**Hand-over after the customer visit: passive leg exoskeleton, right leg**

The customer makes training and rehabilitation gear, and sells it by catalogue to sports clinics, physiotherapists and gait labs. Their users tire, or have a knee that gives way. They want an unpowered exoskeleton from waist to foot, with nothing to charge. They'll take 200 a year, in one size first.

**What it must do**
- Hold the knee against folding whenever the wearer's weight is on that leg, and free it for the swing. A 100 kg wearer puts 93 N m into the knee in a stumble and 40 N m in each level step.
- If whatever frees the knee breaks, the knee must still hold.
- Store energy at the ankle and return it at push-off, with at least 15 N m of help in a level step. The ankle must withstand 30 N m, and the hip's end stops 15 N m.
- Let the wearer switch off both functions by hand, for sitting and stairs.
- Allow the hip 90 degrees forward, 15 back, and 10 each way in tilt and rotation; the knee 100; the ankle 15 up and 25 down.

**What it must fit**
- The wearer keeps their own trainers on, about 270 mm long outside. In them, the knee joint is 480 mm above the floor.
- Nothing may stand more than 65 mm off the leg's outer side, because of chair arms and door frames.
- At most 2.6 kg.

**Use:** three years of daily training, indoors and out, with sweat, rain and grit. ISO metric fasteners and ordinary hand tools for service.

**Cost:** at most 3,000 euros a leg to make.

**The shop:** a general metalworking firm of about 100 people. They have no room for laying up composites, and at this volume they won't pay for injection moulds.

---

## What a stumble does to the frame

The frame can pass 93 N m round the knee only by pressing on the leg. The thigh support lies 117 mm above the knee, the shin support 115.5 mm below it and the ankle 445 mm below.

- Thigh: 93 / 0.117 = 795 N.
- Ankle: (93 + 795 × 0.1155) / (0.445 − 0.1155) = 561 N.
- Shin: 795 + 561 = 1,356 N.

A level step gives 43% of this, in every step. At the end stops, the ankle's pin sees 30 / 0.023 = 1,300 N and the hip's stud 15 / 0.0185 = 810 N.

## One upright, and the twist it brings

Uprights on both sides of the leg would cancel most of the twist, but the inner joints would knock against the other knee. I use one upright, outside. The thigh's centre lies 96 mm inboard of the link's middle, so the link is twisted by 795 × 0.096 = 76 N m. This governs the links more than plain bending does.

I estimate peaks of up to 490 MPa. Titanium grade 2 yields at 275 and fails. Ti-6Al-4V would carry it, but works against the cost aim. Aluminium 7075-T6 yields at about 500, so I take plate of 10 mm at thigh and upper shank and 8 mm at lower shank and foot. A margin of 2% on an estimate is too thin, so the links must still change.

Painted shells can't carry these forces. A milled saddle runs round inside the thigh cuff and a milled hook inside the shin shell; the shells spread pressure.

The shank doglegs at a lap with two screws 47.6 mm apart. The lap's moment is 561 × 0.234 = 131 N m, so each screw place takes 131 / 0.0476 + 561 / 2, about 3.0 kN. A 7 mm steel sleeve round each screw carries it in shear.

## Choices at the three joints

| Joint | Chosen | Alternative, and why it loses |
|---|---|---|
| Hip | One spherical plain bearing, 10 × 22 × 12 | Separate hinges for three axes: more pieces, more mass and more thickness |
| Knee | Stepped wheel and pawl | Wrap spring: holds at any angle, but I estimate that one in this disc slips below 20 N m |
| Ankle | Carbon leaf up the shank, with a one-way clutch | Steel torsion spring: 29 N m at 1,000 MPa needs 6.7 mm wire, and 24 degrees of winding need 2.3 turns of 40 mm diameter. That coil weighs about 80 g, the leaf with its guide and guard about 50 |

## Hip: free, with an end

The bearing tilts 18 degrees, and an 8 mm gap to the bracket leaves room for the 15 that I allow on a standing leg. At 90 degrees forward, the link meets the bracket's front edge at about 13. A hardened stud in an arc slot ends flexion at 110 degrees and extension at 20.

## Knee: locked by weight, freed by the heel

The wheel on the thigh's axle rises in two 2.3 mm steps, which catch at 10 and 25 degrees of bend. At the inner step the pawl carries about 93 / 0.0135 = 6.9 kN. Wheel and pawl are 8 mm wide, in hardened stainless. Beyond 25 degrees the pawl rides on the wheel and holds nothing.

The pawl's own spring closes it. In the air, a sprung plunger under the heel pulls a wire with 15 N, against 6.8 N from the closing spring, and draws the pawl out. At heel strike the plunger rises 4.4 mm; the pawl needs 2.8. If the wire breaks, the pawl drops in. Load draws the pawl inwards, so the wire can't free a knee that bears weight. A lever behind the disc, turned 30 degrees, holds the pawl out.

## Ankle: wind the leaf, then let go

Six graded plies of 2 × 10 mm stand in the axle's head, and the two longest reach two pins 201.5 mm above the axle. I estimate 29 N m after 24 degrees of winding, which puts 29 / 0.2015 = 144 N on a pin, and 17 N m in a level step.

The axle carries a ratchet with three teeth. Two pawls on the foot catch by turns, every 9 degrees. A tooth face takes 30 / 0.0135 = 2.2 kN on 1 × 6 mm, or 370 MPa, so these pieces are hardened too. A sprung heel trigger lifts the pawls in swing. The ankle's cap is a dial: a quarter turn holds them out.

## What 200 a year allows

| Pieces | Material | Process, and what it asks of the shape |
|---|---|---|
| Links, brackets, clip | Aluminium 7075-T6 | Laser-cut flat plate, then milled. Window walls in the three long links are milled against fatigue, so their corners suit a cutter |
| Saddle, hook | Aluminium 7075-T6 | Milled to one plan from plate |
| Sole, anchor and shin plates | Aluminium 7075-T6 | Laser-cut; sole and shin plates rolled |
| Rims | 7075-T6 at the knee, 6061-T6 at hip and ankle | Turned, then milled or drilled |
| Axles, pawls, ratchet, hip stop | Stainless 420 | Turned or milled, hardened |
| Knee lever | Titanium grade 2 | Laser-cut |
| Shells, buckles, toe rail | PA12 | Sintered and painted; needs no mould |
| Corset | ABS, 2 mm | Cut flat, set round a hot form |
| Overshoe; boots | Silicone; natural rubber | Compression moulded in press tools |
| Straps; pads | Fabric; foam | Cut |

The hip bearing, bushes, graded thrust washers, dowels, carbon strip, cable fittings and screws are bought.

## One cable, nothing electric

The Bowden cable runs from the heel behind the lower link, through the leaf guide's groove and a hole in the shin hook, to a stop below the knee. Spare sheath bows behind the link as the ankle moves. An M5 adjuster sets the wire.

## Building and servicing it

1. Press bushes and pins; join the shank links.
2. Build the ankle on the foot bracket.
3. Lay the knee rim face down, so that pawl, springs and balls drop in; close it with the shank, then add the thigh.
4. Add overshoe, shin guard, cable and knee shells.
5. Hang the leg on the corset's bracket; fit the hip's rim and cap, then straps and pads.

Pads peel off, and the rubber boots snap off by hand. The knee opens from behind, so its bonded cap stays on.

## Check against the brief

| Target | Verdict |
|---|---|
| Knee holds 93 N m | Missed, and to be load-tested once mended: estimated peak 490 MPa against a yield of 500. Thicker links or smaller windows must bring it to 500 / 1.5 = 333, a reserve for a peak that is only estimated. Each level step's 40 N m then still gives 0.43 × 333 = 143 MPa, and the links' fatigue life at that, notches and anodising included, must be worked out |
| Holds whenever weight is on the leg | Missed for a landing on the toes alone, which doesn't lock it, and for a knee bent past 25 degrees. After a heel landing the knee may sink up to 15 degrees to the next catch. A second plunger under the ball of the foot must slacken the wire too, but let go as the weight leaves it, so that the knee can fold before the toes lift. Closer catches must cover the whole travel, as equal teeth on a larger wheel, since more steps would outgrow the pawl's lift |
| Knee free for the swing | To be tested: 15 N on the wire against 6.8 leaves 8.2 N for friction in sheath and pawl, and the springs asked for in the next row must leave enough too |
| Holds if the release breaks | Met for wire, plunger and release spring. Missed for a broken closing spring and for a wire that sticks while pulled, which would leave the knee free. The pawl needs two closing springs, each able alone to draw back a gritty wire, and a stronger release spring. Whether they also free a frayed wire must be tested |
| Ankle help of 15 N m | To be tested: estimated 17 |
| Ankle 30 N m, hip stop 15 N m | To be tested |
| Both functions off by hand | Met: lever and dial |
| Knee and ankle travel | Met: 120 against 100; 20 up and 30 down against 15 and 25 |
| Hip travel | Mechanism met: 110 forward against 90, 20 back against 15; 15 each way when standing, and 13 inward at 90 forward, against 10. On the body, 90 forward is missed and the rest to be tested |
| Knee height 480 mm in trainers | Met: 46 + 445 = 491, against 480 and the 10 mm of sole under the trainer |
| Trainer 270 mm long | To be tested: the overshoe is about 269 inside and stretches |
| 65 mm off the leg | Met: 54, from shoe to ankle dial |
| 2.6 kg | To be weighed: budget 2.05 kg, but the pieces add up to about 2.3, which leaves 0.3 for all that the changes add |
| Three years, rain and grit | Missed at the knee, which has no seal and needs one to keep the pawl free. It must close the lever's gate and the slot of the pawl's stud, and let both move. Missed for sweat and rain too: the plain steel hip bearing must become stainless or be sealed, and the bare 7075-T6 of knee rim, washers, sole plate and anchor plate must be anodised. Most screws have no material named yet, and need one that withstands rust. The rest is to be tested: the dial has O-rings and both heel pins have boots |
| ISO metric, hand tools | Met for screwed joints. Calf strap and instep tab are each held by two M3 screws in a tapped steel plate, since rivets would have to be drilled out to change a strap. Missed for the cable: a new one needs a nipple swaged on. A screw-clamped wire end must replace it, and room for that has to be found beside the thigh link's head |
| 3,000 euros | Not costed. Aluminium links and shells without moulds serve it |

Two trade-offs must go. The short thigh link saves mass but puts the hip disc at least 100 mm below the wearer's hip joint. At 90 degrees of flexion, cuff and corset must take up at least 2 × 100 × sin 45° = 141 mm between them. They can't, so a longer thigh link must raise the disc to the hip joint, whose height the customer has yet to give. The shin hook also presses hard in a stumble, at about 0.7 MPa, so comfort needs a wearer test. A hook twice as tall must halve this first, and knee guard, shin plate and calf strap must make room for it.

The model that follows lacks these changes. Next:

1. Before release: redraw and load-test links, knee, hip and shin hook.
2. Before release: weigh and cost the heavier leg.
3. Before release: change the wire's end, the hip bearing and the bare aluminium's finish, settle the screws' material, work out the links' fatigue, and do the other tests named above, the ankle's 30 N m among them.

design.py (build123d, millimetres) builds the pieces and their assembly, and ends with product, the parts list, where each made piece names the folder of its shop programs. Its other words: bodies: what moves as one, the first standing still; joins: how the copies of a body hold; joints: a tree, each at 0 in the pose drawn; stops: copies that meet at the end of a range; followers: pushed along until they touch; springs: their two ends; cables: drawn only; order: each copy with the way it comes from, and how far; show: about six seconds of the product at work; stands: false if it is held, hung or bolted down; mounted: what a wall, door or bench holds; yearly: how many are made in a year; spec: the ratings, loads, sizes and flows of such a product; drives: what moves each axis. Part 1 of 4:

FILE: design.py
"""Passive exoskeleton for the right leg: ball hip, stance-locking knee, clutched leaf-spring ankle."""

import functools
import math

from build123d import *


# Frame pieces lie in the side view: X forward, Y up the limb, Z outward; a plate's outer face is its Z = 0.
# Shells, straps and pads stand upright: X forward, Y inboard, Z up the limb. Y = 0 is the thigh link's outer face above the knee, and the foot bracket's below it.
# An outline is a list of corners (x, y, radius) and drums (x, y, radius, 1 to pass anticlockwise or -1).

# ---- Axes and pose
THIGH, SHANK = 240, 445
THIGH_LEAN, KNEE_BEND, ANKLE_DROP = 15, 25, 4
FOOT_PITCH = KNEE_BEND - THIGH_LEAN + ANKLE_DROP
# The thigh turns about its own length only as far as the bearing tilts; the cuff and corset give the rest
HIP_RANGE, HIP_TILT, KNEE_RANGE, ANKLE_RANGE = (-20, 110), 15, (0, 120), (-30, 20)  # from the straight standing leg

# ---- The load: a wearer of 100 kg whose knee gives way onto the lock puts 93 N m into it, and a level step 40
# The leg bears on the back of the thigh, on the shin and at the ankle, all inboard of the links, which it twists
# Against fatigue, the windows of the three long links and the lower link's outline have milled walls

EDGE, LEAD_IN = 0.8, 0.4  # the bevel round every link, and at the mouth of every seat
LINK_T, STRUT_T, HIP_T, BRACKET_T, WASHER_T = 10, 8, 6, 5, 1  # thicknesses
HIP_GAP = 8  # room for the thigh link to tilt
BRACKET_Z = -HIP_T - HIP_GAP
LOWER_Z = -STRUT_T - WASHER_T
UPPER_Z, LOWER_BACK = LOWER_Z + LINK_T, LOWER_Z - STRUT_T

# ---- ISO metric screws, by diameter; each is set with medium threadlocker, as is the heel trigger
PITCH = {3: 0.5, 4: 0.7, 5: 0.8}
CLEAR = {3: 3.4, 4: 4.5, 5: 5.5}
SOCKET = {3: 2, 4: 2.5, 5: 3}
SUNK_HEAD = 2.24  # ISO 10642 head, in diameters
BUTTON_HEAD = {3: (5.7, 1.65), 4: (7.6, 2.2), 5: (9.5, 2.75)}  # ISO 7380
CAP_HEAD, COUNTERBORE = {3: 5.5, 4: 7, 5: 8.5}, {3: 6, 4: 7.5, 5: 9}  # ISO 4762
PRESS = 0.02  # the seat of an m6 dowel is reamed so much under size
INSERT_HOLE, INSERT_POST = {3: 4, 4: 5}, {3: 8, 4: 11}  # for brass heat-set inserts

# ---- Hip bracket
BRACKET_EDGE = [(-60, 49, 14), (-25, -17, 22), (-10, -26.5, 10), (22, -17.5, 10), (31, 2, 40), (36.5, 32, 100), (39, 59, 15), (22, 100, 10), (-52, 100, 10)]
BRACKET_WINDOWS = [[(-41, 26, 9), (-17, 27, 5), (-24, 84, 6), (-36, 84, 5.5), (-45, 50, 20)], [(12, 29, 8), (30, 29, 8), (29, 56, 12), (10, 68, 6)],
                   [(-11, 42, 5), (5, 42, 5), (4, 92, 5), (-18, 92, 6)]]  # the third lies under the pelvic shell
BRACKET_SCREWS = [(-46, 76), (-44, 93), (14, 77), (13, 93)]  # under the pelvic shell
BRACKET_SPOT, CORSET_SLEEVE_D = (8, 1), 7  # the screws' spot faces, and the sleeves that take their pull through the corset
BRACKET_RECESSES = [[(-27, -3, 3), (-11, -3, 3), (-11, 22, 3), (-28, 22, 3), (-36, 16, 3)], [(11, -16.5, 3), (20, -13.5, 4), (27, 3, 10), (30, 24, 3), (11, 24, 3)], [(-7, 12, 3), (7, 12, 3), (7, 38, 3), (-7, 38, 3)]]
BRACKET_RECESS_DEPTH = 3  # in its back
DIMPLE, BRACKET_DIMPLES, THIGH_DIMPLES = (3, 2), [(-35, 21.5)], [(-12.5, -35), (4.5, -35)]  # diameter and depth

# ---- Hip disc
HIP_DISC_D, HIP_RIM_H, HIP_CAP_D, HIP_CAP_T, HIP_BOSS_D, HIP_BOSS_H = 56, 13, 41, 2, 17, 3
HIP_RIM_CONE = [(HIP_DISC_D / 2, 1.5), (23.6, 11), (23.6, 12), (22.6, HIP_RIM_H)]

# ---- Inside the hip: spherical plain bearing GE10 FW to ISO 12240-1 in an H7 seat, its pin, and a stop for 15 N m
BALL_BORE, BALL_D, BALL_W, RING_D, RING_W = 10, 18, 12, 22, 7
HIP_Z, HIP_THROAT, HIP_HOLLOW = -1.5, 19.5, 7.7
HIP_PIN_D, HIP_PIN_THREAD, HIP_PILOT = 9.97, 10, 1.5
HIP_PIN_HEAD, HIP_PIN_SOCKET = (12.5, 1.5), (5, 3, 4.5)  # across and high; flats, depth and chip room
HIP_SPACER_D, HIP_SPACER_BORE, HIP_SPACER_FOOT = 13, 10.1, (21, 2)  # the pin goes right through the bracket, and its screw clamps 255 mm2 of the foot onto it
HIP_STOP_D, HIP_STOP_R, HIP_STOP_ANGLE, HIP_STOP_TOP = 7, 18.5, 232, 3.5
HIP_STOP_FOOT, HIP_STOP_THREAD = (13, 2.5), (8, 9.5)
HIP_SLOT_R, HIP_SLOT_W, HIP_SLOT_SHORT = 19, 10.4, 5.1
HIP_RELIEF_R, HIP_RELIEF_W, HIP_RELIEF, HIP_RELIEF_PAST = 17.6, 10.2, 9.8, 4
HIP_RIM_SCREW_R, HIP_RIM_SCREW_ANGLES, HIP_RIM_SEAT = 16.5, (300, 5, 70), 5
HIP_HOLLOWS = [(17.8, 327, 338, 9), (17.8, 32, 43, 9)]  # curved slots in the rim's back, between its screws

# ---- Thigh link; its knee head is cut away behind the shank link, where the stop pins run
KNEE_HEAD_R = 32
THIGH_REAR, THIGH_FRONT = [(0, 0, HIP_DISC_D / 2, 1), (-20.5, -24, 6), (-22, -213, 6)], [(11, -203, 12), (16, -28, 8)]
THIGH_WINDOWS = [[(-10.5, -42, 7), (-14, -125, 7), (2, -126, 7), (5.5, -42, 7)],
                 [(-13.5, -141, 10), (-14.5, -203, 8), (2.5, -203, 8), (3, -141.5, 10), (-7.5, -134, 3)]]
THIGH_STEP, THIGH_WEB, WEB_SINK = -104, -108, 2.2  # above the first height the link is as thin as its hip head; below the second a web lies behind the inlay
INLAY_SINK, INLAY_PLAY, INLAY_ROUND = 0.3, 0.1, 1.5
ROD_D, ROD_H, ROD_LENGTH = 6, 4.2, 50  # the D-section rod in the lower window
THIGH_RECESS, THIGH_RECESS_DEPTH = (23, 28, 62, 11), 7  # a curved slot in the back of the knee head

# ---- The cuff's saddle: a block on the link's web, a tapered arm inside the cuff that takes the thigh's load, and an ear in front
SADDLE_X, SADDLE_Z, SADDLE_WINDOW = (-21, 4), (-135, -111), (-15.5, -8, 14, 23, 3.1)
SADDLE_SCREWS, SADDLE_GRIP, SADDLE_THREAD = [(-2.5, -116.5), (-2.5, -128)], 9.5, (7.8, 9)
ARM_T, ARM_SWELL, ARM_THICKEST, ARM_ENDS, CUFF_SCREW_ANGLES = 1, 5.3, 257, (188, 286), (191.5, 282.5)  # angles in plan: 270 is the outer side, 180 the back

# ---- Knee disc and the release tab behind it; the tab is given along the thigh
KNEE_DISC_D, KNEE_RIM_H, KNEE_CAP_D, KNEE_CAP_T, CAP_PLAY = 60, 17, 43, 1.5, 0.2
KNEE_RIM_CONE = [(KNEE_DISC_D / 2, 10.5), (24.8, 15.5), (24.8, 16.1), (23.9, KNEE_RIM_H)]
LEVER_TAB = [(-22.5, 23, 1), (-22.5, 37.5, 2), (-28, 39, 4), (-33, 33, 3), (-33.5, 24, 15), (-39.5, -3, 10), (-35, -13, 3), (-29.5, -12.5, 1), (0, 0, KNEE_DISC_D / 2 + 1, -1)]

# ---- Inside the knee: a greased wheel on the thigh and a pawl on the shank hold against folding while the heel bears weight
# The wheel rises in two steps, so that solid metal stands behind each catch. The pawl's only spring closes it: with a broken cable the knee still locks.
# When the heel lifts, the cable draws the pawl out, but not before the pawl is free of load. The lever holds it out for sitting and stairs
KNEE_BORE = 33.4
KNEE_RIM_SCREW_R, KNEE_RIM_SCREW_ANGLES, KNEE_RIM_THREAD = 27.1, (20, 95, 165, 249), (6.8, 7.6)
KNEE_BUSH, KNEE_THRUST = (16, 18), (16.2, 30)  # bore and outside
WHEEL_WAIST, WHEEL_Z, WHEEL_HOLLOWS, KNEE_HEX, KNEE_THREAD = 11.8, (3.6, 11.6), ((18, 4.5), (10, -7)), 13, 11  # each hollow: diameter and floor
KNEE_CATCHES, CATCH_H, CATCH_GULLET, CATCH_PLAY = (10, 25), 2.3, 1.05, 0.2  # degrees of bend at which a step holds
KNEE_PAWL_AT, KNEE_PAWL_PIN, KNEE_PIN_SEAT, KNEE_PAWL_BORE, KNEE_PAWL_EYE, KNEE_HUB_D = (16, -14.5), (6, 18), (6.1, -4, 14.3), 6.15, 4.8, 7.4  # the pin is shut in between link and rim
KNEE_NOSE_R, KNEE_CHIN, KNEE_PAWL_LIFT, KNEE_PAWL_FOOT = 1.1, (0, -18, 1.5), 18.6, 0.2  # the nose's face lies on X = 0, and load draws it in at 4 degrees
KNEE_STUD, KNEE_STUD_D, KNEE_STUD_FLAT, KNEE_TAIL_R = (6.8, -17.8), 4, 1.3, 2.8  # it reaches through the link to the wire
KNEE_ROOM = [(12, 255, 2.1), (24.3, 260, 2.1), (27.6, 290, 20), (27.8, 316, 10), (27, 333, 4), (12, 342, 2.1)]  # radius, angle, corner
RIM_HOLLOWS, RIM_HOLLOW = [(45, 70), (125, 140), (191, 224)], (21.6, 11)  # curved slots: from and to; radius and width
JOURNAL_PLAY, HEX_PLAY, STOP_PLAY = 0.05, 0.06, 0.4
END_PLAY = 0.1  # set at knee and ankle by picking from graded thrust washers
KNEE_WASHER = (20, 3.3)  # a second one lies behind the hip bracket
LEVER_T, LEVER_ARM, LEVER_ANGLE, LEVER_TURN, LEVER_PLAY = 3, 11, 198, 30, 0.15
COLLAR = (21.4, 65, 247, 5.2)  # a curved slot: radius, from, to, width
FINGER_R, FINGER_ANGLES = (15.4, 20.1), (243, 264, 277)  # the collar ends in a wedge that goes under the pawl's stud: its root, crest and tip
KNEE_STOPS, KNEE_STOP_END = [(23, 350, 8, 20), (25, 270, 6, 16)], -16.5  # for the straight and the folded knee: radius, angle, diameter, length; the first also dowels the rim
HEAD_TIP_R, HEAD_TIP_BACK = 2, 7  # the thigh link's head ends so many degrees behind each seat for a stop pin
BUMPER_D, BUMPER_H, BUMPER_SEAT, BUMPER_GIVE = 5, 6, 4.7, 0.8  # it gives so far before the stop pin meets metal
DETENT_BALL, DETENT_BORE, LEVER_DETENT_ANGLES, DETENT_SEAT = 3, 3.1, (100, 165), (1.5, 2.8)  # a greased seat: its hole, countersunk at 90 degrees
DETENT_SPRING = (2.8, 0.4, 6, 8, 7)  # a coil spring: outside, wire, fitted length, free length, active coils
HEAD_RECESS, HEAD_RECESS_DEPTH = (19.5, 20, 195, 7.6), 8  # in the back of the shank link's knee head

# ---- The Bowden cable from the heel to the knee pawl, behind the shank links, and its stop below the knee
CABLE_D, SHEATH_SEAT, WIRE_HOLE, NIPPLE_SEAT = 2.5, 2.7, 1.2, (2.2, 1.5)
CLOSING_SPRING, CLOSING_BORE = (4.2, 0.5, 13, 23, 16), 4.5  # 4.9 N on the closed pawl, 45 N mm; 6.8 N on the lifted one
CABLE_STOP_T, CABLE_STOP_W, CABLE_STOP_Y, SHEATH_GRIP, WING_POST_D = 7, 7, (-45, -27), 7, 9

# ---- Shank links, about the knee
UPPER_EDGE = [(0, 0, KNEE_HEAD_R, 1), (-25, -26, 14), (-28, -180, 80), (-27, -198, 8), (8, -247, 2.5), (24.6, -235, 3), (24, -219, 5), (14, -212, 12), (2, -194, 14),
              (2.6, -132, 200), (7, -78, 200), (10, -35, 14)]
UPPER_WINDOWS = [[(-17.5, -36, 5), (-16, -68, 6), (-0.5, -68.5, 4), (-1.5, -45, 8), (-9, -34, 5)],
                 [(-18.5, -77, 2.5), (-20.5, -181, 7), (-8, -189, 4), (-5, -85, 4)],
                 [(-14, -204, 4), (8.5, -240, 1.5), (10, -221, 3), (-10, -197.5, 3)]]
UPPER_WEB = -132  # down to here the long window has a floor
DOGLEG_SCREWS, DOGLEG_SEAT = [(-19.5, -195.5), (17, -226)], 2.5
DOGLEG_SLEEVE, SLEEVE_SEAT = (7, 4.2, 6), 3.2  # round each screw a sleeve in bored seats takes the lap's shear
LOWER_EDGE = [(0, -SHANK, 21, 1), (16, -415, 30), (13.5, -370, 100), (12.7, -326, 30), (21, -306, 30), (24.2, -264, 100), (24.4, -234, 30), (23, -220, 5), (11, -219, 4),
              (9.5, -241, 1.5), (-15, -205, 2), (-11, -197, 2), (0, -199, 2), (0, -189, 3), (-26.5, -189, 5), (-26, -199, 6), (-19, -211, 20), (-12, -270, 200),
              (-6.5, -321, 60), (-12, -392, 100), (-18, -416, 30)]
LOWER_WINDOWS = [[(-13.5, -217, 2.1), (-7.5, -270, 100), (-3.3, -299, 2.2), (2.5, -298, 2.5), (5, -247, 4)],  # the tips of the first two are round enough for the cutter
                 [(12.5, -247, 3), (10.5, -313, 2.6), (17.3, -305, 8), (21, -241, 3), (18, -238, 2.1)],
                 [(0, -341, 1.2), (-6.5, -402, 6), (8.5, -403, 6.5)]]
LOWER_WEB = -372  # down to here the pointed window has a floor
GUIDE_SLOT, GUIDE_SCREW = (0.8, -315, 7, 20), (1.2, -332)  # the slot: its middle, width and length
WING_SCREWS = [(0.8, -36), (17.5, -23)]
PLATE_SCREWS, PLATE_THREAD, PLATE_WASHER = [(-12, y) for y in (-104, -115, -126)], (6.25, 7.3), (9, 4.3, 0.8)  # into the long window's floor; the washer is ISO 7089
SHORT_PLATE_SCREW, PLATE_SPACER_D = (-10, -193), 7

# ---- Ankle disc; its black cap is the dial that switches the clutch off
ANKLE_DISC_D, ANKLE_RIM_H, ANKLE_BOSS_D, ANKLE_BOSS_H = 65, 12, 17, 2
ANKLE_RIM_CONE = [(ANKLE_DISC_D / 2, 1.5), (28.7, 7.5), (28.3, 11.2), (27.5, ANKLE_RIM_H)]
DIAL_D, DIAL_FACE, DIAL_TOP, DIAL_DISH = 51, 12.5, 18, 23.5
DIAL_STEP, DIAL_KNURL = (19.5, 0.5), (12.5, 17.4)  # the ring in its face; its edge stands 6 over the rim, knurled between these heights
HEEL_SCREWS = (28.5, (252, 288))

# ---- Behind the ankle: axle, stop, and the carbon leaf with its guide
ANKLE_BUSH, ANKLE_THRUST, ANKLE_HEX, ANKLE_THREAD = (12, 14), (12.2, 24), 10, (12, 14)
ANKLE_STOP_D, ANKLE_STOP_R, ANKLE_STOP_ANGLE, ANKLE_STOP_LENGTH, ANKLE_SLOT_DEPTH = 8, 23, 97, 14, 5.4  # the slot has a floor, which ties the link's head together
PLY, LEAF_X, LEAF_ROOT, PLY_TIPS = (2, 10), 4, -10, (209, 209, 160, 122, 84, 46)  # six graded plies, from the rear one on, drawn as one piece
LEAF_WIND = ANKLE_DROP + ANKLE_RANGE[1]  # from the first tooth to the ankle's stop: 29 N m there, at 650 to 1010 MPa in the plies; 17 N m and 2.1 J in a level step
HEAD_X, HEAD_HALF, HEAD_T, HEAD_BAR = (-6, 20), 10, 13.7, 44
LEAF_MOUTH, LEAF_CLAMP, CLAMP_GAP, LEAF_SCREW_Y = (20, 4), 2, 1, (-5.5, 2)  # the mouth is rounded: radius and length. Two set screws press a plate on a pack of 11 to 13
CLAMP_SEAT = (5, 0.5)  # their points stand in seats, so that the plate can't creep out of the slot
GUIDE_EDGE = [(-4.5, -337, 3), (10, -337, 3), (10, -312, 30), (11.5, -257, 2), (20.8, -255, 4), (20.8, -239.5, 2), (-0.6, -239.5, 2), (-0.6, -247.5, 2), (3.8, -249, 2), (3, -316, 2), (-4.5, -316, 2)]
GUIDE_T, GUIDE_TONGUE, GUIDE_PIN, GUIDE_Y, GUIDE_SPIGOT = 4.4, (9, 3), (3, 16), -243.5, (16.4, -250.5, 7.4)  # the spigot stands in the front window
GUIDE_GAP, GUIDE_GROOVE = 1, (6.5, 3, 2.7)  # the leaf may slope 28 degrees between the pins, and needs 20; the cable's groove: middle, width, depth
# A channel keeps the calf and the trousers off the leaf and the pins
GUARD_EDGE = [(-3, -368, 5), (14.2, -368, 5), (14.2, -261, 4), (20.8, -255, 3), (20.8, -232, 5), (-3, -232, 5)]
GUARD_T, GUARD_PLAY, GUARD_WALL = 1.6, 0.6, (12.6, 14.2, -358, -262, 0.5)

# ---- Inside the ankle: the one-way clutch, which leans back so that its trigger points at the heel
CLUTCH_LEAN = -12
RATCHET_R, RATCHET_HUB, RATCHET_ROOT, TOOTH_LAND, GULLET_R, RATCHET_T = 14, 10.5, 11.2, 5, 0.8, 6
TEETH = (243, 261, 306)  # a bare hub lies before them, so that a pointed foot can't overwind the leaf
NOSE_R, NOSE_ANGLES, NOSE_PLAY = 13, (243, 297), 0.4  # the pawls catch by turns: at 4 degrees toes down, and at 5 and 14 toes up
PAWL_T, PAWL_PIVOT_R, PAWL_PIVOT_ANGLES, PAWL_PIN, PAWL_BORE, PAWL_LIFT = 6.9, 19, (198, 342), (5, 14), 5.15, 6.5
PAWL_EYE_R = 4.2
STUD_D, STUD_AT, STUD_SPAN = 2, (4, -18), (-4, 8.9)  # the yoke lifts a pawl by the stud's inner end, the dial by its outer
PAWL_SPRING, PAWL_SPRING_ANGLES, SPRING_CHANNEL = (2.8, 0.25, 7.5, 11, 10), (226, 314), (3.4, 3.9, 28.2)  # the channel: width, depth, radius of the seat
YOKE, YOKE_T, YOKE_DEPTH, YOKE_FOOT = (15, 2.5, 5.4), 5.1, 5.4, -25  # the yoke: bar length, bar height, stem width
TRIGGER_STROKE, TRIGGER_TRAVEL = 3.2, 5.2  # flat ground lifts it by the first, twice what the pawls need; at the second it bears the wearer's weight
TRIGGER_D, TRIGGER_BORE, TRIGGER_Z, TRIGGER_FOOT, TRIGGER_SOCKET = 4, 4.1, -2.9, (7.5, 1.5), (2, 2, 3)  # the socket: flats, depth and chip room
TRIGGER_THREAD, TRIGGER_RELIEF = 4.5, (2.3, 1.3)  # M3, screwed home to its shoulder
TRIGGER_SPRING, TRIGGER_SEAT = (6, 0.4, 10, 20, 6), -35.5
WIPER, WIPER_SKIRT = (4.05, 1), 6.4  # the collar for its boot: bore and thickness, and the skirt's bore round the spring
ANKLE_FLOOR, ANKLE_BORE, PAWL_ROOM_R, ANKLE_RIM_SCREWS = 7.2, 30, 24.2, (20, (25, 155))
ANKLE_HOLLOW, ANKLE_HOLLOW_DEPTH = (21.5, 84, 132, 10.6), 5.7  # a curved slot in the rim's back
DIAL_PLAY, DIAL_Z, DIAL_TURN, DIAL_FLAT = 0.7, 7.3, 90, 16.9  # a pawl that has dropped rests with its stud on the flat
DIAL_GROOVE, DIAL_DETENT, DIAL_DIMPLE = (22.4, 2.1, 160), (17.3, 60), 1.5  # radius, depth and the angle at which it begins; radius and angle; depth
DIAL_STOP, DIAL_STOP_PIN, DIAL_SLOT_DEPTH = (21, 45), (3, 10), 3  # a pin in the rim runs in a slot in the dial, and ends its turn at either detent
O_RING, O_RING_GROOVE = (49, 1.5), (49.4, 8.8, 10.8)  # the groove: diameter, from, to; both rings are greased, and squeezed 23%; the large one is soft, so that fingers turn the dial
BOSS_O_RING, BOSS_GROOVE_D = (9.5, 1.5), 9.7
ANKLE_BOSS_NECK, ANKLE_BOSS_RECESS, BOSS_SPIGOT = 11.94, (10, 1.2), (9.96, 1.2)  # the spigot centres the boss, and so the dial, in the ratchet's hexagon

# ---- Under the heel: the plunger that works the knee's lock, and the boots
# The ground pushes the plunger up 4.4, which slackens the wire; the pawl needs 2.8 to drop in. In the air its spring pulls the wire with 15 N
PLUNGER_AT, PLUNGER_LEAN = (-36, -47.4, -22), 22  # heights from here on are along its axis, from its foot
PLUNGER_D, PLUNGER_H, PLUNGER_STEM, PLUNGER_BORE, PLUNGER_FLAT = 6.7, 22.5, 4.6, 2.8, 2.2  # the wire's nipple hangs in the bore
RELEASE_SPRING = (6.4, 0.8, 18.5, 27.5, 12)
BARREL_D, BARREL_BORE, BARREL_ROOF, BARREL_SEAT, LUG_REAR, PLUNGER_SCREW_Z = 9, 6.8, 8.2, 14, 8.3, 18.5  # one screw holds barrel and plunger
BARREL_THREAD, BARREL_EYE = (5.7, 6.9), 2
ADJUSTER, ADJUSTER_IN, LOCK_NUT = (10, 7, 6), 4.5, (8, 2.7)  # M5: thread, head's diameter and height; it is set so that the pawl just reaches its stop
BOOT_COLLAR, BOOT_GROOVE = (10, 8.9, 12.5), (8.6, 9.9, 11.5)  # diameter, from, to
BOOT_CUP, BOOT_BELLY, BOOT_WALL, BOOT_BUTTON = (7.7, 1.6), (13, 5), 1.1, 2.3  # inside diameter, and height
BOOT_ROOMS = [(-18.5, -0.5, -5.4, 11.2, 8), (-43, -25, 13.7, 30.3, 8)]  # their holes in the sole

# ---- Foot, about the ankle, with the sole level
FOOT_EDGE = [(0, 0, 33.5, 1), (-19.5, -32.1, 14), (4, -37.1, 20), (56, -31, 60), (79, -33, 8), (81, -43, 2), (106, -43.5, 3), (108, -30, 3), (93, -25, 3), (101, 0.5, 4),
             (14.6, 38.7, 100), (-13, 48, 3), (-20, 30, 8)]
FOOT_WINDOWS = [[(33.5, 21.5, 6), (37.5, -9, 12), (47, -14.5, 25), (85, -22, 3), (91, -2.5, 3)]]
FOOT_POCKETS = [[(18, -30, 1.6), (34, -27.5, 1.6), (33, -13, 1.6)], [(36.5, -27, 1.6), (58, -26.8, 1.6), (72, -22.5, 1.6), (36, -14.5, 1.6)]]
FOOT_POCKET_DEPTH, FOOT_PEEPS, FOOT_PEEP_D = 4, [(-12, 35), (3, 35.5)], 3
FOOT_RECESSES, FOOT_RECESS_DEPTH = [(27.5, -12, 70, 7), (27.5, 124, 205, 7), (16.5, 42, 66, 8)], 6  # curved slots in its back
FOOT_RELIEF, FOOT_RELIEF_DEPTH = (35, 115, -11, 45, 7), 3  # its upper strut is thinned from behind
CLIP_EDGE = [(78.5, -30, 2), (81, -43.5, 2), (107.5, -44.5, 2), (109.5, -29.5, 2), (87, -22, 2)]
CLIP_T, CLIP_SCREW, CLIP_PEEP = 5, (94.5, -37), (85, -33, 4)
SOLE_Z, ROCKER_X, ROCKER_R, OUTSOLE_T, SOLE_PLATE_T, FOOTBED_T = -46, 105, 225, 6, 3, 1
SOLE_TOP = OUTSOLE_T + SOLE_PLATE_T
OVERSHOE_LINE = [(240, 6, 0), (223, 5, 6), (186, -10.5, 120), (146, -24.5, 10), (122, -5, 5), (86, -9.5, 40), (57, -9, 10), (47, 10, 20), (35, 20, 14), (28, 39, 30),
                 (13, 58, 22), (-17, 57.5, 30), (-60, 62, 0)]
HEEL_ROWS, UPPER_WALL = [(-42, 15), (-20, 3), (2, 0), (24, 8), (46, 16), (68, 19)], 1.9  # height, and how far the heel cup stands in there

# ---- The sole in plan, its tread, and the blocks that join it to the bracket
SOLE_EDGE = [(-48, 118, 28), (-48, 10, 12), (-26, 10, 6), (-21, -8.5, 9), (3, -8.5, 9), (11, 12.5, 10), (150, 12.5, 120), (212, 36, 50), (234, 80, 28), (208, 127, 45),
             (150, 133, 200), (60, 128, 200)]
LAST = [(-47, 77), (-40, 52), (-20, 36.5), (10, 33.5), (50, 31), (90, 26), (125, 22), (155, 21), (190, 32), (216, 55), (226, 79), (214, 107), (188, 124), (155, 129),
        (122, 127), (90, 125), (50, 123), (10, 121), (-20, 118), (-40, 102)]
SOLE_PLATE_EDGE = [(-24, 102, 14), (-24, 50, 8), (-14, 34, 6), (-14, 16.5, 4), (22, 16.5, 4), (22, 39, 12), (70, 37, 10), (70, 14.5, 3), (102, 14.5, 2), (110, 5, 1),
                   (143, 5, 1), (141, 112, 14), (106, 124, 12), (72, 124, 12), (50, 108, 30)]
SOLE_PLATE_WINDOWS = [[(-15, 51, 14), (62, 47, 8), (66, 104, 8), (-16, 96, 8)], [(73, 54, 12), (131, 52, 14), (132, 106, 8), (104, 112, 12), (75, 112, 8)]]
TOE_RAIL, RAIL_KEYS, RAIL_KEY_D = [(145, 5, 1), (195, 5, 1), (195, 39, 3), (176, 32, 40), (145, 28, 3)], [(153, 21), (170, 25)], 4  # the plate ends at the ball of the foot; a separate nylon rail goes on, and bends with the toes
HEEL_BLOCK = [(20, SOLE_Z + SOLE_TOP, 1), (20, -21, 3), (8, -22, 10), (0, -22.5, 20), (-12, -19, 10)]  # behind, it ends in the lug for the plunger
MIDFOOT_BLOCK = [(72, SOLE_Z + SOLE_TOP, 1), (105, SOLE_Z + SOLE_TOP, 1), (105, -27, 2), (72, -26, 2)]
HEEL_BLOCK_T, MIDFOOT_BLOCK_T, HEEL_SEAT, MIDFOOT_SEAT = 20, 16, 7.5, 7
MIDFOOT_SCREWS = [(85, -31.5), (100, -31.5)]
SOLE_SCREWS, SOLE_THREAD, SOLE_SCREW_HOLE = [(-6, 22), (14, 22), (77, 19.5), (92.5, 19.5)], (7.2, 8.4), 9
HEEL_NOTCHES = [((-15.5, 0.5, SOLE_Z, -32.5, 2.1), 2), ((-43, -19.5, SOLE_Z, -15, 2.1), 8), ((9, 25, SOLE_Z, -15, 2.1), 8)]  # in its outer face, each with its depth; the first clears the boot
TREAD_CELL, TREAD_RIB, TREAD_DEPTH, TREAD_START, TREAD_COUNT = (23.5, 19.5), 3.5, 4.8, (-44, 16.5), (10, 5)
# An angle under the stiffener's inner edge takes the pull of the instep strap
ANGLE_X, ANGLE_Y, ANGLE_T, ANGLE_BEND, ANGLE_SCREWS = (76, 104), (112, 129.5), 2, 2.5, [(82, 117.5), (98, 117.5)]
ANGLE_LEG, TAB_SCREWS = [(104, -32, 3), (118, -27, 4), (116, -15, 4), (88, -6, 4), (76, -30, 6)], (20, 9)  # the instep tab's screws: along the strap, and to each side

# They spread the leg's pressure; the knee's moment goes through the cuff's saddle and the shin hook
# A shell's edge is (degrees round from the outer side toward the front, height); a bead is (width, rise, depth below the wall).
# A skin is rows of (height, centre x, centre y, half depth, half width, fullness)
WALL = 2.2
PELVIS_MIDDLE, CUFF_MIDDLE, KNEE_GUARD_MIDDLE, WING_MIDDLE, SHIN_MIDDLE = (-5, 104), (-58, -130), (90, -48), (-6, -12), (90, -184)
PELVIS_SKIN = [(30, -20, 95, 126, 91, 2), (110, -20, 95, 133, 100, 2), (190, -20, 95, 126, 91, 2)]
PELVIS_EDGE = [(-71, 109), (-67, 91), (-57, 84), (-45, 78), (-33, 65), (-18, 45), (-5, 33), (10, 32.5), (24, 40), (33, 59), (37, 81), (38, 106), (36, 132), (31, 159),
               (19, 180), (2, 187), (-21, 179), (-37, 166), (-51, 151), (-62, 140), (-69, 127)]
PELVIS_BEAD = (15, 4, 1.5)
PELVIS_STUDS, PELVIS_STUD = [(-56, 110), (-51, 111)], (5, 1.2)  # two domed heads by the rear tab: diameter and rise
PELVIS_POSTS, PELVIS_INSERT = [(-44, 146), (12, 146), (-16, 116)], 6
CUFF_X, CUFF_Y, CUFF_R = 5, 101, 82
CUFF_SKIN = [(-90, CUFF_X, CUFF_Y, CUFF_R, CUFF_R, 2), (-170, CUFF_X, CUFF_Y, CUFF_R, CUFF_R, 2)]
CUFF_EDGE = [(-160, -176, 16), (-95, -174, 200), (-40, -165, 200), (45, -166, 14), (50, -88, 16), (-35, -86, 200), (-95, -98, 200), (-160, -104, 16)]
CUFF_BEAD = (8, 2.5, 0.6)
CUFF_LOOPS, LOOP_FRAME, LOOP_RISE = ((-30, 1), (17, -1)), (19, 50, 5.5), 8  # where a loop's bar stands and which way its frame runs; length, height, bar
KNEE_MIDDLE, SHIN_AXIS = 84, (-6, 83)
KNEE_SKIN = [(40, 5, KNEE_MIDDLE, 54, 55.5, 2.3), (-15, 5, KNEE_MIDDLE, 64, 55.5, 2.3), (-55, 5, KNEE_MIDDLE, 60.5, 53.5, 2.3), (-92, 5, KNEE_MIDDLE, 50.5, 49, 2.3)]
KNEE_GUARD_EDGE = [(30, 23, 8), (26, -20, 20), (2, -46, 10), (2, -77, 8), (45, -87, 60), (90, -89, 60), (135, -87, 60), (178, -77, 8), (178, -46, 10), (154, -20, 20),
                   (150, 23, 8), (117, 15, 30), (90, 2, 30), (63, 15, 30)]
KNEE_GUARD_BEAD = (7, 1.5, 0.6)
WING_EDGE = [(-26, 30, 18), (-26, -72, 10), (16, -78, 8), (18, -42, 10), (45, -30, 18), (45, 19, 12), (-3, 39, 30)]
WING_BEAD, WING_LIFT = (7, 2.2, 0.2), 4.1
WING_JOINS, WING_SEAT, GUARD_INSERT = [(36, 0), (9, -58)], 11, 3  # screws into the guard, and the posts' height on the cable stop
GUARD_BOSS, GUARD_RECESS = (12.5, 3.6), (9.8, 0.8)  # diameter, and depth under the guard's skin
SHIN_SKIN = [(-90, *SHIN_AXIS, 61.5, 61, 2), (-140, *SHIN_AXIS, 60.5, 62, 2), (-210, *SHIN_AXIS, 55.5, 60, 2), (-275, *SHIN_AXIS, 51, 52, 2)]
SHIN_EDGE = [(21, -114, 28), (22, -212, 80), (40, -267, 22), (90, -271, 60), (140, -267, 22), (158, -212, 80), (159, -114, 28), (125, -94, 30), (55, -94, 30)]
SHIN_BEAD, SHIN_BUTTON, SHIN_RIDGE = (7, 2, 0.3), (35, -206, 15, 2), (-108, -158, 3)  # button: angle, height, diameter, rise; ridge: top, bottom, radius
SHIN_OVAL = (58, -222, 7, 12, 0.8)  # a low boss: angle, height, width, length, rise
CALF_SLOT = 5  # wide enough for the strap with its tape

# ---- The shin hook: a block on the long window's floor, and a tapered arm inside the shell that takes the shin's load
HOOK_X, HOOK_Z, HOOK_BLOCK, HOOK_R, HOOK_TURN = (-18, 2), (-134, -97), 17.5, 50.5, 106  # its inner radius, and how many degrees it goes round
HOOK_T, HOOK_SWELL, HOOK_THICKEST, HOOK_TIP_T, HOOK_WAY = 3.7, 2.7, 250, 2.6, (-4, 16.5, 7)  # the cable runs through the hole

# ---- The shin plate lies on the hook's block, and carries the calf strap and the shell's lower half
SHIN_PLATE_T, SHIN_PLATE_X, SHIN_PLATE_Z, SHIN_PLATE_R = 1.5, -26.5, (-199, -80), 5
SHIN_BEND, SHIN_PLATE_TURN, SHIN_NOTCH = (2, 22), 62, (-7.3, 0.5, 2)  # the first bend: where it starts, and its radius; the notch for the hook's arm: floor, play, corner
SHIN_WINDOW = (-22, 0, -169, -151, 4)  # under the strap
SHIN_SCREWS, HOOK_SCREWS = [(52, -146), (52, -188)], [(100, -106), (100, -126)]  # degrees round and height

# ---- Corset, straps and pads
WEBBING, FOLD, FOAM = 1.5, 0.5, 6
TAPE = 1.5  # hook and loop: its two halves, closed, are drawn as one strip
BELT_W, CALF_W, INSTEP_W = 38, 50, 35
BELT_Z, THIGH_STRAP_Z, CALF_Z, INSTEP_LEAN = 110, -132, -160, -21
INSTEP_START, INSTEP_EYE, CLIP_GRIP = 4, (12, 5), 1.2  # under the clip the strap narrows to an eye for the screw: outside and hole
CORSET_T, CORSET_BAND, CORSET_PANEL = 2, 36, (-56, 24, 66, 158, 10)
CORSET_Y = -BRACKET_Z + BRACKET_T + CORSET_T / 2
WAIST_FRONT, WAIST_FAR = (-166, 180, 250), (14, 276, 64)  # the waist in plan, as circles
WAIST_BACK = [(-56, 240, 100), (88, 180, 250), (CORSET_PANEL[0], CORSET_Y + 100, 100)]
ANCHOR, ANCHOR_T, ANCHOR_OPENINGS = (-53, 21, 69, 154, 7), 4, [(-38.5, 7, 73, 109, 6), (-49, -23, 113, 139, 5), (-9, 17, 113, 139, 5), (-36, 4, 143, 150, 3)]
BUCKLE, BUCKLE_BAR, BUCKLE_SLOT, BUCKLES = (26, 74, 7), 7, 52, [(54, 36, 116, 58), (-164.5, 97.5, 106, 102)]  # each: x, y, height, heading
CALF_R, CALF_BACK, CALF_INNER, CALF_SCREWS = 46, -22, 94, [(-12, -146), (-12, -174)]
TAPPED_PLATE = (7, 2.5)  # behind each pair of strap screws: width and thickness
CALF_TAPE = (92, 215)  # the tail goes so far round the back: 120 of grip, for calves 40 larger or smaller
CONDYLE_PAD_D, CONDYLE_PAD_AT = 34, (-2, 27, 2)
KNEE_PAD_Z, KNEE_PAD_LEAN, KNEE_PAD_FRONT, SHIN_PAD_Z = -32, 4, 46, -142

FLIP, UPRIGHT = Rot(180, 0, 0), Rot(-90, 0, 0)


# ======== Outlines

def polar(r, angle, x=0, y=0):
    return x + r * math.cos(math.radians(angle)), y + r * math.sin(math.radians(angle))


def turned(point, angle, about=(0, 0)):
    dx, dy = point[0] - about[0], point[1] - about[1]
    return polar(math.hypot(dx, dy), math.degrees(math.atan2(dy, dx)) + angle, *about)


def tangent(a, b):
    """The straight from one corner or drum to the next: start, end and heading."""
    ra, rb = (n[2] * n[3] if len(n) > 3 else 0 for n in (a, b))
    heading = math.degrees(math.atan2(b[1] - a[1], b[0] - a[0]) - math.asin((rb - ra) / math.dist(a[:2], b[:2])))
    return polar(ra, heading - 90, *a[:2]), polar(rb, heading - 90, *b[:2]), heading


def course(nodes, closed=True):
    """The straights and arcs of an outline, each as (start, end, centre or None, degrees turned)."""
    runs = [list(tangent(a, b)) for a, b in zip(nodes, nodes[1:] + nodes[:closed])]
    arcs = []
    for before, node, after in zip(runs, nodes[1:] + nodes[:1], runs[1:] + runs[:closed]):
        turn = (after[2] - before[2] + 180) % 360 - 180
        if len(node) > 3:
            arcs.append((node[:2], turn * node[3] % 360 * node[3]))
        else:
            reach = node[2] * math.tan(math.radians(abs(turn) / 2))
            before[1], after[0] = polar(-reach, before[2], *node[:2]), polar(reach, after[2], *node[:2])
            arcs.append((polar(math.copysign(node[2], turn), before[2] + 90, *before[1]), turn))
    steps = []
    for k, run in enumerate(runs):
        steps.append((run[0], run[1], None, 0))
        if k < len(arcs) and math.dist(run[1], arcs[k][0]) > 0:
            steps.append((run[1], runs[(k + 1) % len(runs)][0], *arcs[k]))
    return steps


def beside(steps, left):
    """The same course, that far to its left."""
    def moved(point, start, end, centre, turn):
        if not centre:
            return polar(left, math.degrees(math.atan2(end[1] - start[1], end[0] - start[0])) + 90, *point)
        share = 1 - left * math.copysign(1, turn) / math.dist(point, centre)
        return tuple(c + (p - c) * share for p, c in zip(point, centre))
    return [(moved(s[0], *s), moved(s[1], *s), *s[2:]) for s in steps]


def drawn(steps):
    return [Edge.make_three_point_arc(a, turned(a, turn / 2, centre), b) if centre else Edge.make_line(a, b) for a, b, centre, turn in steps]


def outline(nodes, inset=0):
    return Face(Wire(drawn(beside(course(nodes), inset))))


def strip(steps, thickness):
    """The section of a strip of that thickness along an open course."""
    left, right = beside(steps, thickness / 2), beside(steps, -thickness / 2)
    return Face(Wire([*drawn(left), Edge.make_line(left[-1][1], right[-1][1]), *drawn(right), Edge.make_line(right[0][0], left[0][0])]))


def arc_slot(r, start, end, width, x=0, y=0):
    """The course round a curved slot whose end centres lie at those angles."""
    outer, inner, centre = r + width / 2, r - width / 2, (x, y)
    return [(polar(outer, start, x, y), polar(outer, end, x, y), centre, end - start), (polar(outer, end, x, y), polar(inner, end, x, y), polar(r, end, x, y), 180),
            (polar(inner, end, x, y), polar(inner, start, x, y), centre, start - end), (polar(inner, start, x, y), polar(outer, start, x, y), polar(r, start, x, y), 180)]


def oblong(x0, x1, y0, y1, r):
    return [(x0, y0, r), (x1, y0, r), (x1, y1, r), (x0, y1, r)]


def hexagon(flats):
    return [(*polar(flats / math.sqrt(3), a), 0) for a in range(0, 360, 60)]


def poles(points):
    """The poles of the Bezier curve that passes through those points at even steps."""
    n = len(points) - 1
    rows = [[math.comb(n, k) * (i / n) ** k * (1 - i / n) ** (n - k) for k in range(n + 1)] + list(p) for i, p in enumerate(points)]
    for k in range(n + 1):
        pivot = [v / rows[k][k] for v in rows[k]]
        rows = [pivot if i == k else [a - row[k] * b for a, b in zip(row, pivot)] for i, row in enumerate(rows)]
    return [row[n + 1:] for row in rows]


# ======== Features, each added to the part that is being built

def pad(shape, z0, z1, mode=Mode.ADD, at=Location()):
    face = shape if isinstance(shape, (Face, Sketch)) else Face(Wire(drawn(shape))) if isinstance(shape[0][0], tuple) else outline(shape)
    extrude(at * Pos(0, 0, z0) * face, amount=z1 - z0, dir=Plane(at).z_dir, mode=mode)


def pocket(shape, z0, z1, at=Location()):
    pad(shape, z0, z1, Mode.SUBTRACT, at)


def posts(points, d, z0, z1, mode=Mode.ADD, at=Location()):
    with Locations(*[at * Pos(x, y, (z0 + z1) / 2) for x, y in points]):
        Cylinder(d / 2, abs(z1 - z0), mode=mode)


def holes(points, d, z0, z1, at=Location()):
    posts(points, d, z0, z1, Mode.SUBTRACT, at)


def countersinks(points, size, face, way, at=Location()):
    """For ISO 10642 heads, in the face at that height, which looks up (way 1) or down (-1)."""
    r = SUNK_HEAD * size / 2
    with Locations(*[at * Pos(x, y, face) * Rot(90 + 90 * way, 0, 0) for x, y in points]):
        Cone(r, size / 2, r - size / 2, align=(Align.CENTER, Align.CENTER, Align.MIN), mode=Mode.SUBTRACT)


def seats(points, d, depth, at=Location()):
    """Bores for a bearing, bush or dowel in a plate's outer face, each with its lead-in."""
    holes(points, d, 0, -depth, at)
    with Locations(*[at * Pos(x, y) * FLIP for x, y in points]):
        Cone(d / 2 + LEAD_IN, d / 2, LEAD_IN, align=(Align.CENTER, Align.CENTER, Align.MIN), mode=Mode.SUBTRACT)


def ball_seats(points, face, way, depth):
    """Countersunk seats for a detent ball, in the face at that height, which looks up (way 1) or down (-1)."""
    hole, mouth = DETENT_SEAT
    holes(points, hole, face, face - way * depth)
    with Locations(*[Pos(x, y, face) * Rot(90 + 90 * way, 0, 0) for x, y in points]):
        Cone(mouth / 2, hole / 2, (mouth - hole) / 2, align=(Align.CENTER, Align.CENTER, Align.MIN), mode=Mode.SUBTRACT)


def blind_threads(points, size, face, way, thread, hole, at=Location()):
    holes(points, size, face, face - way * thread, at)
    holes(points, size - PITCH[size], face, face - way * hole, at)


def lathe(profile):
    """Revolves (radius, z) points, or (radius, z, corner radius), about Z."""
    revolve(Plane.XZ * outline([(*p, 0)[:3] for p in profile]), Axis.Z)


def plate(edge, windows, thickness):
    """A windowed plate below Z = 0, bevelled on both faces."""
    with BuildPart() as blank:
        pad(edge, -thickness, 0)
        for window in windows:
            pocket(window, -thickness, 0)
        faces = blank.faces().sort_by(Axis.Z)
        chamfer(faces[0].edges() + faces[-1].edges(), EDGE)
    return blank.part


def webbed(edge, windows, thickness, k, opening):
    """The same, but window k has a floor except for that opening."""
    with BuildPart() as blank:
        pad(edge, -thickness, 0)
        for window in windows[:k] + [opening] + windows[k + 1:]:
            pocket(window, -thickness, 0)
        pocket(windows[k], -WEB_SINK, 0)
        faces = blank.faces().sort_by(Axis.Z)
        chamfer(faces[0].edges() + faces[-1].edges(), EDGE)
    return blank.part


def cut_across(a, b, y, r):
    """A corner where the side from a to b reaches that height."""
    return a[0] + (b[0] - a[0]) * (y - a[1]) / (b[1] - a[1]), y, r


def sleeve(outer, inner, z0, z1):
    return [(inner / 2, z0), (outer / 2, z0), (outer / 2, z1), (inner / 2, z1)]


def tube(outer, inner, z0, z1):
    with BuildPart() as ring:
        lathe(sleeve(outer, inner, z0, z1))
    return ring.part


def rim_profile(cone, recess_d, floor):
    """The outside of a joint's bright rim and the recess for its cap."""
    top = cone[-1][1]
    return [(cone[0][0] - 0.3, 0), (cone[0][0], 0.3), *cone, (recess_d / 2 + 0.3, top), (recess_d / 2, top - 0.3), (recess_d / 2, floor)]


CENTRE = [(0, 0)]
SIDE_VIEW = Location(Plane.XZ)
BALL_STANDS = DETENT_BALL / math.sqrt(2) - DETENT_SEAT[1] / 2  # a seated ball's centre, over the face

# ======== Hip

HIP_STOP = polar(HIP_STOP_R, HIP_STOP_ANGLE)
HIP_SLOT = (HIP_SLOT_R, HIP_STOP_ANGLE - HIP_RANGE[1] + HIP_SLOT_SHORT, HIP_STOP_ANGLE - HIP_RANGE[0] - HIP_SLOT_SHORT)
HIP_RELIEF_SLOT = (HIP_RELIEF_R, HIP_SLOT[1] - HIP_RELIEF_PAST, HIP_SLOT[2] + HIP_RELIEF_PAST, HIP_RELIEF_W)
HIP_RIM_SCREWS = [polar(HIP_RIM_SCREW_R, a) for a in HIP_RIM_SCREW_ANGLES]
HIP_PIN_LENGTH = HIP_Z + BALL_W / 2 - BRACKET_Z + BRACKET_T - 0.3
HIP_SPACER_LENGTH = HIP_Z - BALL_W / 2 - BRACKET_Z
HIP_FLOOR = HIP_RIM_H - HIP_CAP_T

def make_hip_bracket():
    with BuildPart() as bracket:
        add(plate(BRACKET_EDGE, BRACKET_WINDOWS, BRACKET_T))
        holes(BRACKET_SCREWS + [HIP_STOP], CLEAR[4], 0, -BRACKET_T)
        holes(BRACKET_SCREWS, BRACKET_SPOT[0], 0, -BRACKET_SPOT[1])
        seats(CENTRE, BALL_BORE, BRACKET_T)
        seats([HIP_STOP], HIP_STOP_FOOT[0], HIP_PILOT)
        countersinks([HIP_STOP], 4, -BRACKET_T, -1)
        holes(BRACKET_DIMPLES, DIMPLE[0], 0, -DIMPLE[1])
        for recess in BRACKET_RECESSES:
            pocket(recess, -BRACKET_T, BRACKET_RECESS_DEPTH - BRACKET_T)
    return bracket.part


HIP_STOP_LENGTH, HIP_STOP_FOOT_R = HIP_STOP_TOP - BRACKET_Z + HIP_PILOT, HIP_STOP_FOOT[0] / 2 - 0.05
HIP_STOP_PROFILE = [(0, 0), (HIP_STOP_FOOT_R - 0.3, 0), (HIP_STOP_FOOT_R, 0.3), (HIP_STOP_FOOT_R, HIP_STOP_FOOT[1]), (HIP_STOP_D / 2, HIP_STOP_FOOT[1], 1), (HIP_STOP_D / 2, HIP_STOP_LENGTH - 0.4),
                    (HIP_STOP_D / 2 - 0.4, HIP_STOP_LENGTH), (0, HIP_STOP_LENGTH)]


def make_hip_stop():
    with BuildPart() as stud:
        lathe(HIP_STOP_PROFILE)
        blind_threads(CENTRE, 4, 0, -1, *HIP_STOP_THREAD)
    return stud.part


HIP_PIN_PROFILE = [(0, -HIP_PIN_LENGTH), (HIP_PIN_D / 2 - 0.4, -HIP_PIN_LENGTH), (HIP_PIN_D / 2, 0.4 - HIP_PIN_LENGTH), (HIP_PIN_D / 2, 0), (HIP_PIN_HEAD[0] / 2, 0),
                   (HIP_PIN_HEAD[0] / 2, HIP_PIN_HEAD[1] - 0.5), (HIP_PIN_HEAD[0] / 2 - 0.5, HIP_PIN_HEAD[1]), (0, HIP_PIN_HEAD[1])]


def make_hip_pin():
    with BuildPart() as pin:
        lathe(HIP_PIN_PROFILE)
        blind_threads(CENTRE, 5, -HIP_PIN_LENGTH, -1, HIP_PIN_THREAD, HIP_PIN_LENGTH + HIP_PIN_HEAD[1])
        pocket(hexagon(HIP_PIN_SOCKET[0]), HIP_PIN_HEAD[1] - HIP_PIN_SOCKET[1], HIP_PIN_HEAD[1])
        holes(CENTRE, HIP_PIN_SOCKET[0], HIP_PIN_HEAD[1], HIP_PIN_HEAD[1] - HIP_PIN_SOCKET[2])
    return pin.part


HIP_SPACER_PROFILE = [(HIP_SPACER_BORE / 2, 0), (HIP_SPACER_FOOT[0] / 2, 0), (HIP_SPACER_FOOT[0] / 2, HIP_SPACER_FOOT[1] - 0.8), (HIP_SPACER_D / 2, HIP_SPACER_FOOT[1] + 0.5, 1), (HIP_SPACER_D / 2, HIP_SPACER_LENGTH),
                      (HIP_SPACER_BORE / 2, HIP_SPACER_LENGTH)]


def make_hip_spacer():
    with BuildPart() as spacer:
        lathe(HIP_SPACER_PROFILE)
    return spacer.part


def make_hip_ball():
    with BuildPart() as ball:
        Sphere(BALL_D / 2)
        Box(BALL_D, BALL_D, BALL_W, mode=Mode.INTERSECT)
        holes(CENTRE, BALL_BORE, -BALL_W, BALL_W)
    return ball.part


def make_hip_ring():
    with BuildPart() as ring:
        Cylinder(RING_D / 2, RING_W)
        Sphere(BALL_D / 2 + 0.03, mode=Mode.SUBTRACT)
    return ring.part


HIP_RIM_PROFILE = [(0, HIP_HOLLOW), (HIP_THROAT / 2, HIP_HOLLOW), (HIP_THROAT / 2, HIP_Z + RING_W / 2), (RING_D / 2 + 0.03, HIP_Z + RING_W / 2), (RING_D / 2 + 0.03, 0),
                   *rim_profile(HIP_RIM_CONE, HIP_CAP_D + CAP_PLAY, HIP_FLOOR), (0, HIP_FLOOR)]


def make_hip_rim():
    with BuildPart() as rim:
        lathe(HIP_RIM_PROFILE)
        holes(CENTRE, 4, 0, HIP_RIM_H)
        holes(HIP_RIM_SCREWS, CLEAR[3], 0, HIP_FLOOR)
        holes(HIP_RIM_SCREWS, COUNTERBORE[3], HIP_RIM_SEAT, HIP_FLOOR)
        for slot in (HIP_RELIEF_SLOT, *HIP_HOLLOWS):
            pocket(arc_slot(*slot), 0, HIP_RELIEF)
    return rim.part


HIP_CAP_PROFILE = [(CLEAR[4] / 2, 0), (HIP_CAP_D / 2 - 0.3, 0), (HIP_CAP_D / 2, 0.3), (HIP_CAP_D / 2, HIP_CAP_T - 0.4), (HIP_CAP_D / 2 - 0.4, HIP_CAP_T), (CLEAR[4] / 2, HIP_CAP_T)]
HIP_BOSS_PROFILE = [(CLEAR[4] / 2, 0), (HIP_BOSS_D / 2, 0), (HIP_BOSS_D / 2, 1.8, 1.5), (5.5, HIP_BOSS_H, 4), (CLEAR[4] / 2, HIP_BOSS_H)]


def make_hip_cap():
    with BuildPart() as cap:
        lathe(HIP_CAP_PROFILE)
    return cap.part


def make_hip_boss():
    with BuildPart() as boss:
        lathe(HIP_BOSS_PROFILE)
        countersinks(CENTRE, 4, HIP_BOSS_H, 1)
    return boss.part


# ======== Thigh

def shifted(points, dx, dy):
    return [(x + dx, y + dy, *rest) for x, y, *rest in points]


def stop_seat(stop, bend, past):
    """The seat in the thigh link's head that meets a stop pin at that bend, or so much later."""
    r, angle, d, _ = stop
    return (*polar(r, angle - bend + math.degrees(past / r)), (d + STOP_PLAY) / 2, -1)


STRAIGHT_SEAT, FOLDED_SEAT = stop_seat(KNEE_STOPS[0], KNEE_RANGE[0], BUMPER_GIVE - STOP_PLAY / 2), stop_seat(KNEE_STOPS[1], KNEE_RANGE[1], STOP_PLAY / 2)
HEAD_TIPS = [(*polar(KNEE_HEAD_R - HEAD_TIP_R + 0.05, stop[1] - bend + way * HEAD_TIP_BACK), HEAD_TIP_R, 1) for stop, bend, way in zip(KNEE_STOPS, KNEE_RANGE, (1, -1))]
THIGH_HEAD = [HEAD_TIPS[1], FOLDED_SEAT, (0, 0, KNEE_THRUST[1] / 2, 1), STRAIGHT_SEAT, HEAD_TIPS[0], (0, 0, KNEE_HEAD_R, 1)]
THIGH_EDGE = THIGH_REAR + shifted(THIGH_HEAD, 0, -THIGH) + THIGH_FRONT
THIGH_OPENING = [THIGH_WINDOWS[0][0], cut_across(*THIGH_WINDOWS[0][:2], THIGH_WEB, 7), cut_across(*THIGH_WINDOWS[0][2:], THIGH_WEB, 7), THIGH_WINDOWS[0][3]]
THIGH_RELIEF = oblong(-40, 40, THIGH_STEP, 40, 10)
BUMPER_AT = polar(KNEE_STOPS[0][0], KNEE_STOPS[0][1] - KNEE_RANGE[0] + 2 * math.degrees(math.asin((KNEE_STOPS[0][2] + BUMPER_D) / 4 / KNEE_STOPS[0][0])), 0, -THIGH)
ROD_AXIS, (ROD_TOP, ROD_FOOT) = ROD_H - ROD_D / 2, (Vector(*end, -LINK_T / 2) for end in course(THIGH_WINDOWS[1])[0][:2])
ROD_SEAT = Location(Plane((ROD_TOP + ROD_FOOT) / 2, x_dir=(0, 0, -1), z_dir=(ROD_TOP - ROD_FOOT).cross(Vector(0, 0, 1))))


def make_thigh_link():
    with BuildPart() as link:
        add(webbed(THIGH_EDGE, THIGH_WINDOWS, LINK_T, 0, THIGH_OPENING))
        pocket(THIGH_RELIEF, -LINK_T, -HIP_T)
        holes(CENTRE, HIP_THROAT, 0, -HIP_T)
        seats(CENTRE, RING_D, RING_W / 2 - HIP_Z)
        pocket(arc_slot(*HIP_SLOT, HIP_SLOT_W), -HIP_T, 0)
        holes(HIP_RIM_SCREWS, 3, 0, -HIP_T)
        holes(THIGH_DIMPLES, DIMPLE[0], 0, -DIMPLE[1])
        blind_threads(SADDLE_SCREWS, 5, -LINK_T, -1, *SADDLE_THREAD)
        pocket(arc_slot(*THIGH_RECESS, 0, -THIGH), -LINK_T, THIGH_RECESS_DEPTH - LINK_T)
        pocket(hexagon(KNEE_HEX), -LINK_T, 0, Pos(0, -THIGH))
        holes([BUMPER_AT], BUMPER_SEAT, 0, -LINK_T)
    return link.part


def make_thigh_rod():
    with BuildPart() as rod:
        posts([(0, -ROD_AXIS)], ROD_D, -ROD_LENGTH / 2, ROD_LENGTH / 2, at=UPRIGHT)
        pocket(oblong(-ROD_D, ROD_D, -ROD_LENGTH, ROD_LENGTH, 0), -ROD_D, 0)
    return rod.part


ARM_R = CUFF_R - WALL - 0.05
ARM_OUTSIDE, ARM_INSIDE = (CUFF_X, CUFF_Y, ARM_R), (*polar(-ARM_SWELL, ARM_THICKEST, CUFF_X, CUFF_Y), ARM_R - ARM_T)


def on_circle(circle, angle):
    """A sharp corner on a circle."""
    return (*polar(circle[2] + 0.01, angle, *circle[:2]), 0)


def under_circle(circle, x, r):
    """A rounded corner on a circle's outer side."""
    return x, circle[1] - math.sqrt(circle[2] ** 2 - (x - circle[0]) ** 2) - 0.15, r


SADDLE_EDGE = [on_circle(ARM_OUTSIDE, ARM_ENDS[0]), (*ARM_OUTSIDE, 1), under_circle(ARM_OUTSIDE, SADDLE_X[0], 4), (SADDLE_X[0], LINK_T, 1), (SADDLE_X[1], LINK_T, 1), under_circle(ARM_OUTSIDE, SADDLE_X[1], 3.1),
               (*ARM_OUTSIDE, 1), on_circle(ARM_OUTSIDE, ARM_ENDS[1]), on_circle(ARM_INSIDE, ARM_ENDS[1] - 2), (*ARM_INSIDE, -1), on_circle(ARM_INSIDE, ARM_ENDS[0] + 3.5)]
SADDLE_FLOOR = LINK_T + SADDLE_GRIP
CUFF_SCREWS = [Pos(CUFF_X, CUFF_Y, sum(SADDLE_Z) / 2) * Rot(0, 0, angle) * Pos(CUFF_R, 0, 0) * Rot(0, 90, 0) for angle in CUFF_SCREW_ANGLES]


def make_cuff_saddle():
    """It stands upright, like the cuff, whose screws go into its two ends, where it is least bent."""
    with BuildPart() as saddle:
        pad(SADDLE_EDGE, *SADDLE_Z)
        pocket(oblong(*SADDLE_WINDOW), *SADDLE_Z)
        holes(SADDLE_SCREWS, CLEAR[5], -LINK_T, -SADDLE_FLOOR, SIDE_VIEW)
        holes(SADDLE_SCREWS, COUNTERBORE[5], -SADDLE_FLOOR, -SADDLE_FLOOR - 12, SIDE_VIEW)
        for at in CUFF_SCREWS:
            holes(CENTRE, 3, 0, -10, at)
    return saddle.part


def make_thigh_inlay():
    with BuildPart() as inlay:
        pad(outline(THIGH_WINDOWS[0], INLAY_PLAY), -WEB_SINK, -INLAY_SINK)
        fillet(inlay.faces().sort_by(Axis.Z)[-1].edges(), INLAY_ROUND)
    return inlay.part


# ======== Knee; Z = 0 is the upper shank link's outer face, and the wheel turns anticlockwise as the knee folds

KNEE_RIM_SCREWS = [polar(KNEE_RIM_SCREW_R, a) for a in KNEE_RIM_SCREW_ANGLES]
KNEE_STOP_AT = [polar(*stop[:2]) for stop in KNEE_STOPS]
LEVER_ROOM = LEVER_T + 2 * LEVER_PLAY
LEVER_BALL_Z = LEVER_PLAY + LEVER_T + BALL_STANDS
LEVER_BORE_TOP = LEVER_BALL_Z + DETENT_BALL / 2 + DETENT_SPRING[2]
LEVER_DETENTS = [polar(COLLAR[0], a) for a in LEVER_DETENT_ANGLES]
LEVER_DIMPLES = [turned(p, -turn) for p in LEVER_DETENTS for turn in (0, LEVER_TURN)]
LEVER_GATE = [(*turned((x, side * LEVER_ARM / 2), LEVER_ANGLE + turn), 0) for side, turn, ends in ((-1, 0, (15, 35)), (1, LEVER_TURN, (35, 15))) for x in ends]
COLLAR_ROOM = (COLLAR[0], COLLAR[1], COLLAR[2] + LEVER_TURN, COLLAR[3] + 4 * LEVER_PLAY)
KNEE_FLOOR = KNEE_RIM_H - KNEE_CAP_T
KNEE_BACK = -2 * LINK_T - WASHER_T
KNEE_HEX_Z = (KNEE_BACK + 0.1, KNEE_BACK + LINK_T)
KNEE_NOSE = (KNEE_NOSE_R, -WHEEL_WAIST - KNEE_NOSE_R)
WHEEL_RADII = [WHEEL_WAIST + k * CATCH_H for k in range(3)]
WHEEL_FLANGE, FLANGE_R, JOURNAL_R = WHEEL_Z[0] - 0.1, KNEE_THRUST[1] / 2, (KNEE_BUSH[0] - JOURNAL_PLAY) / 2
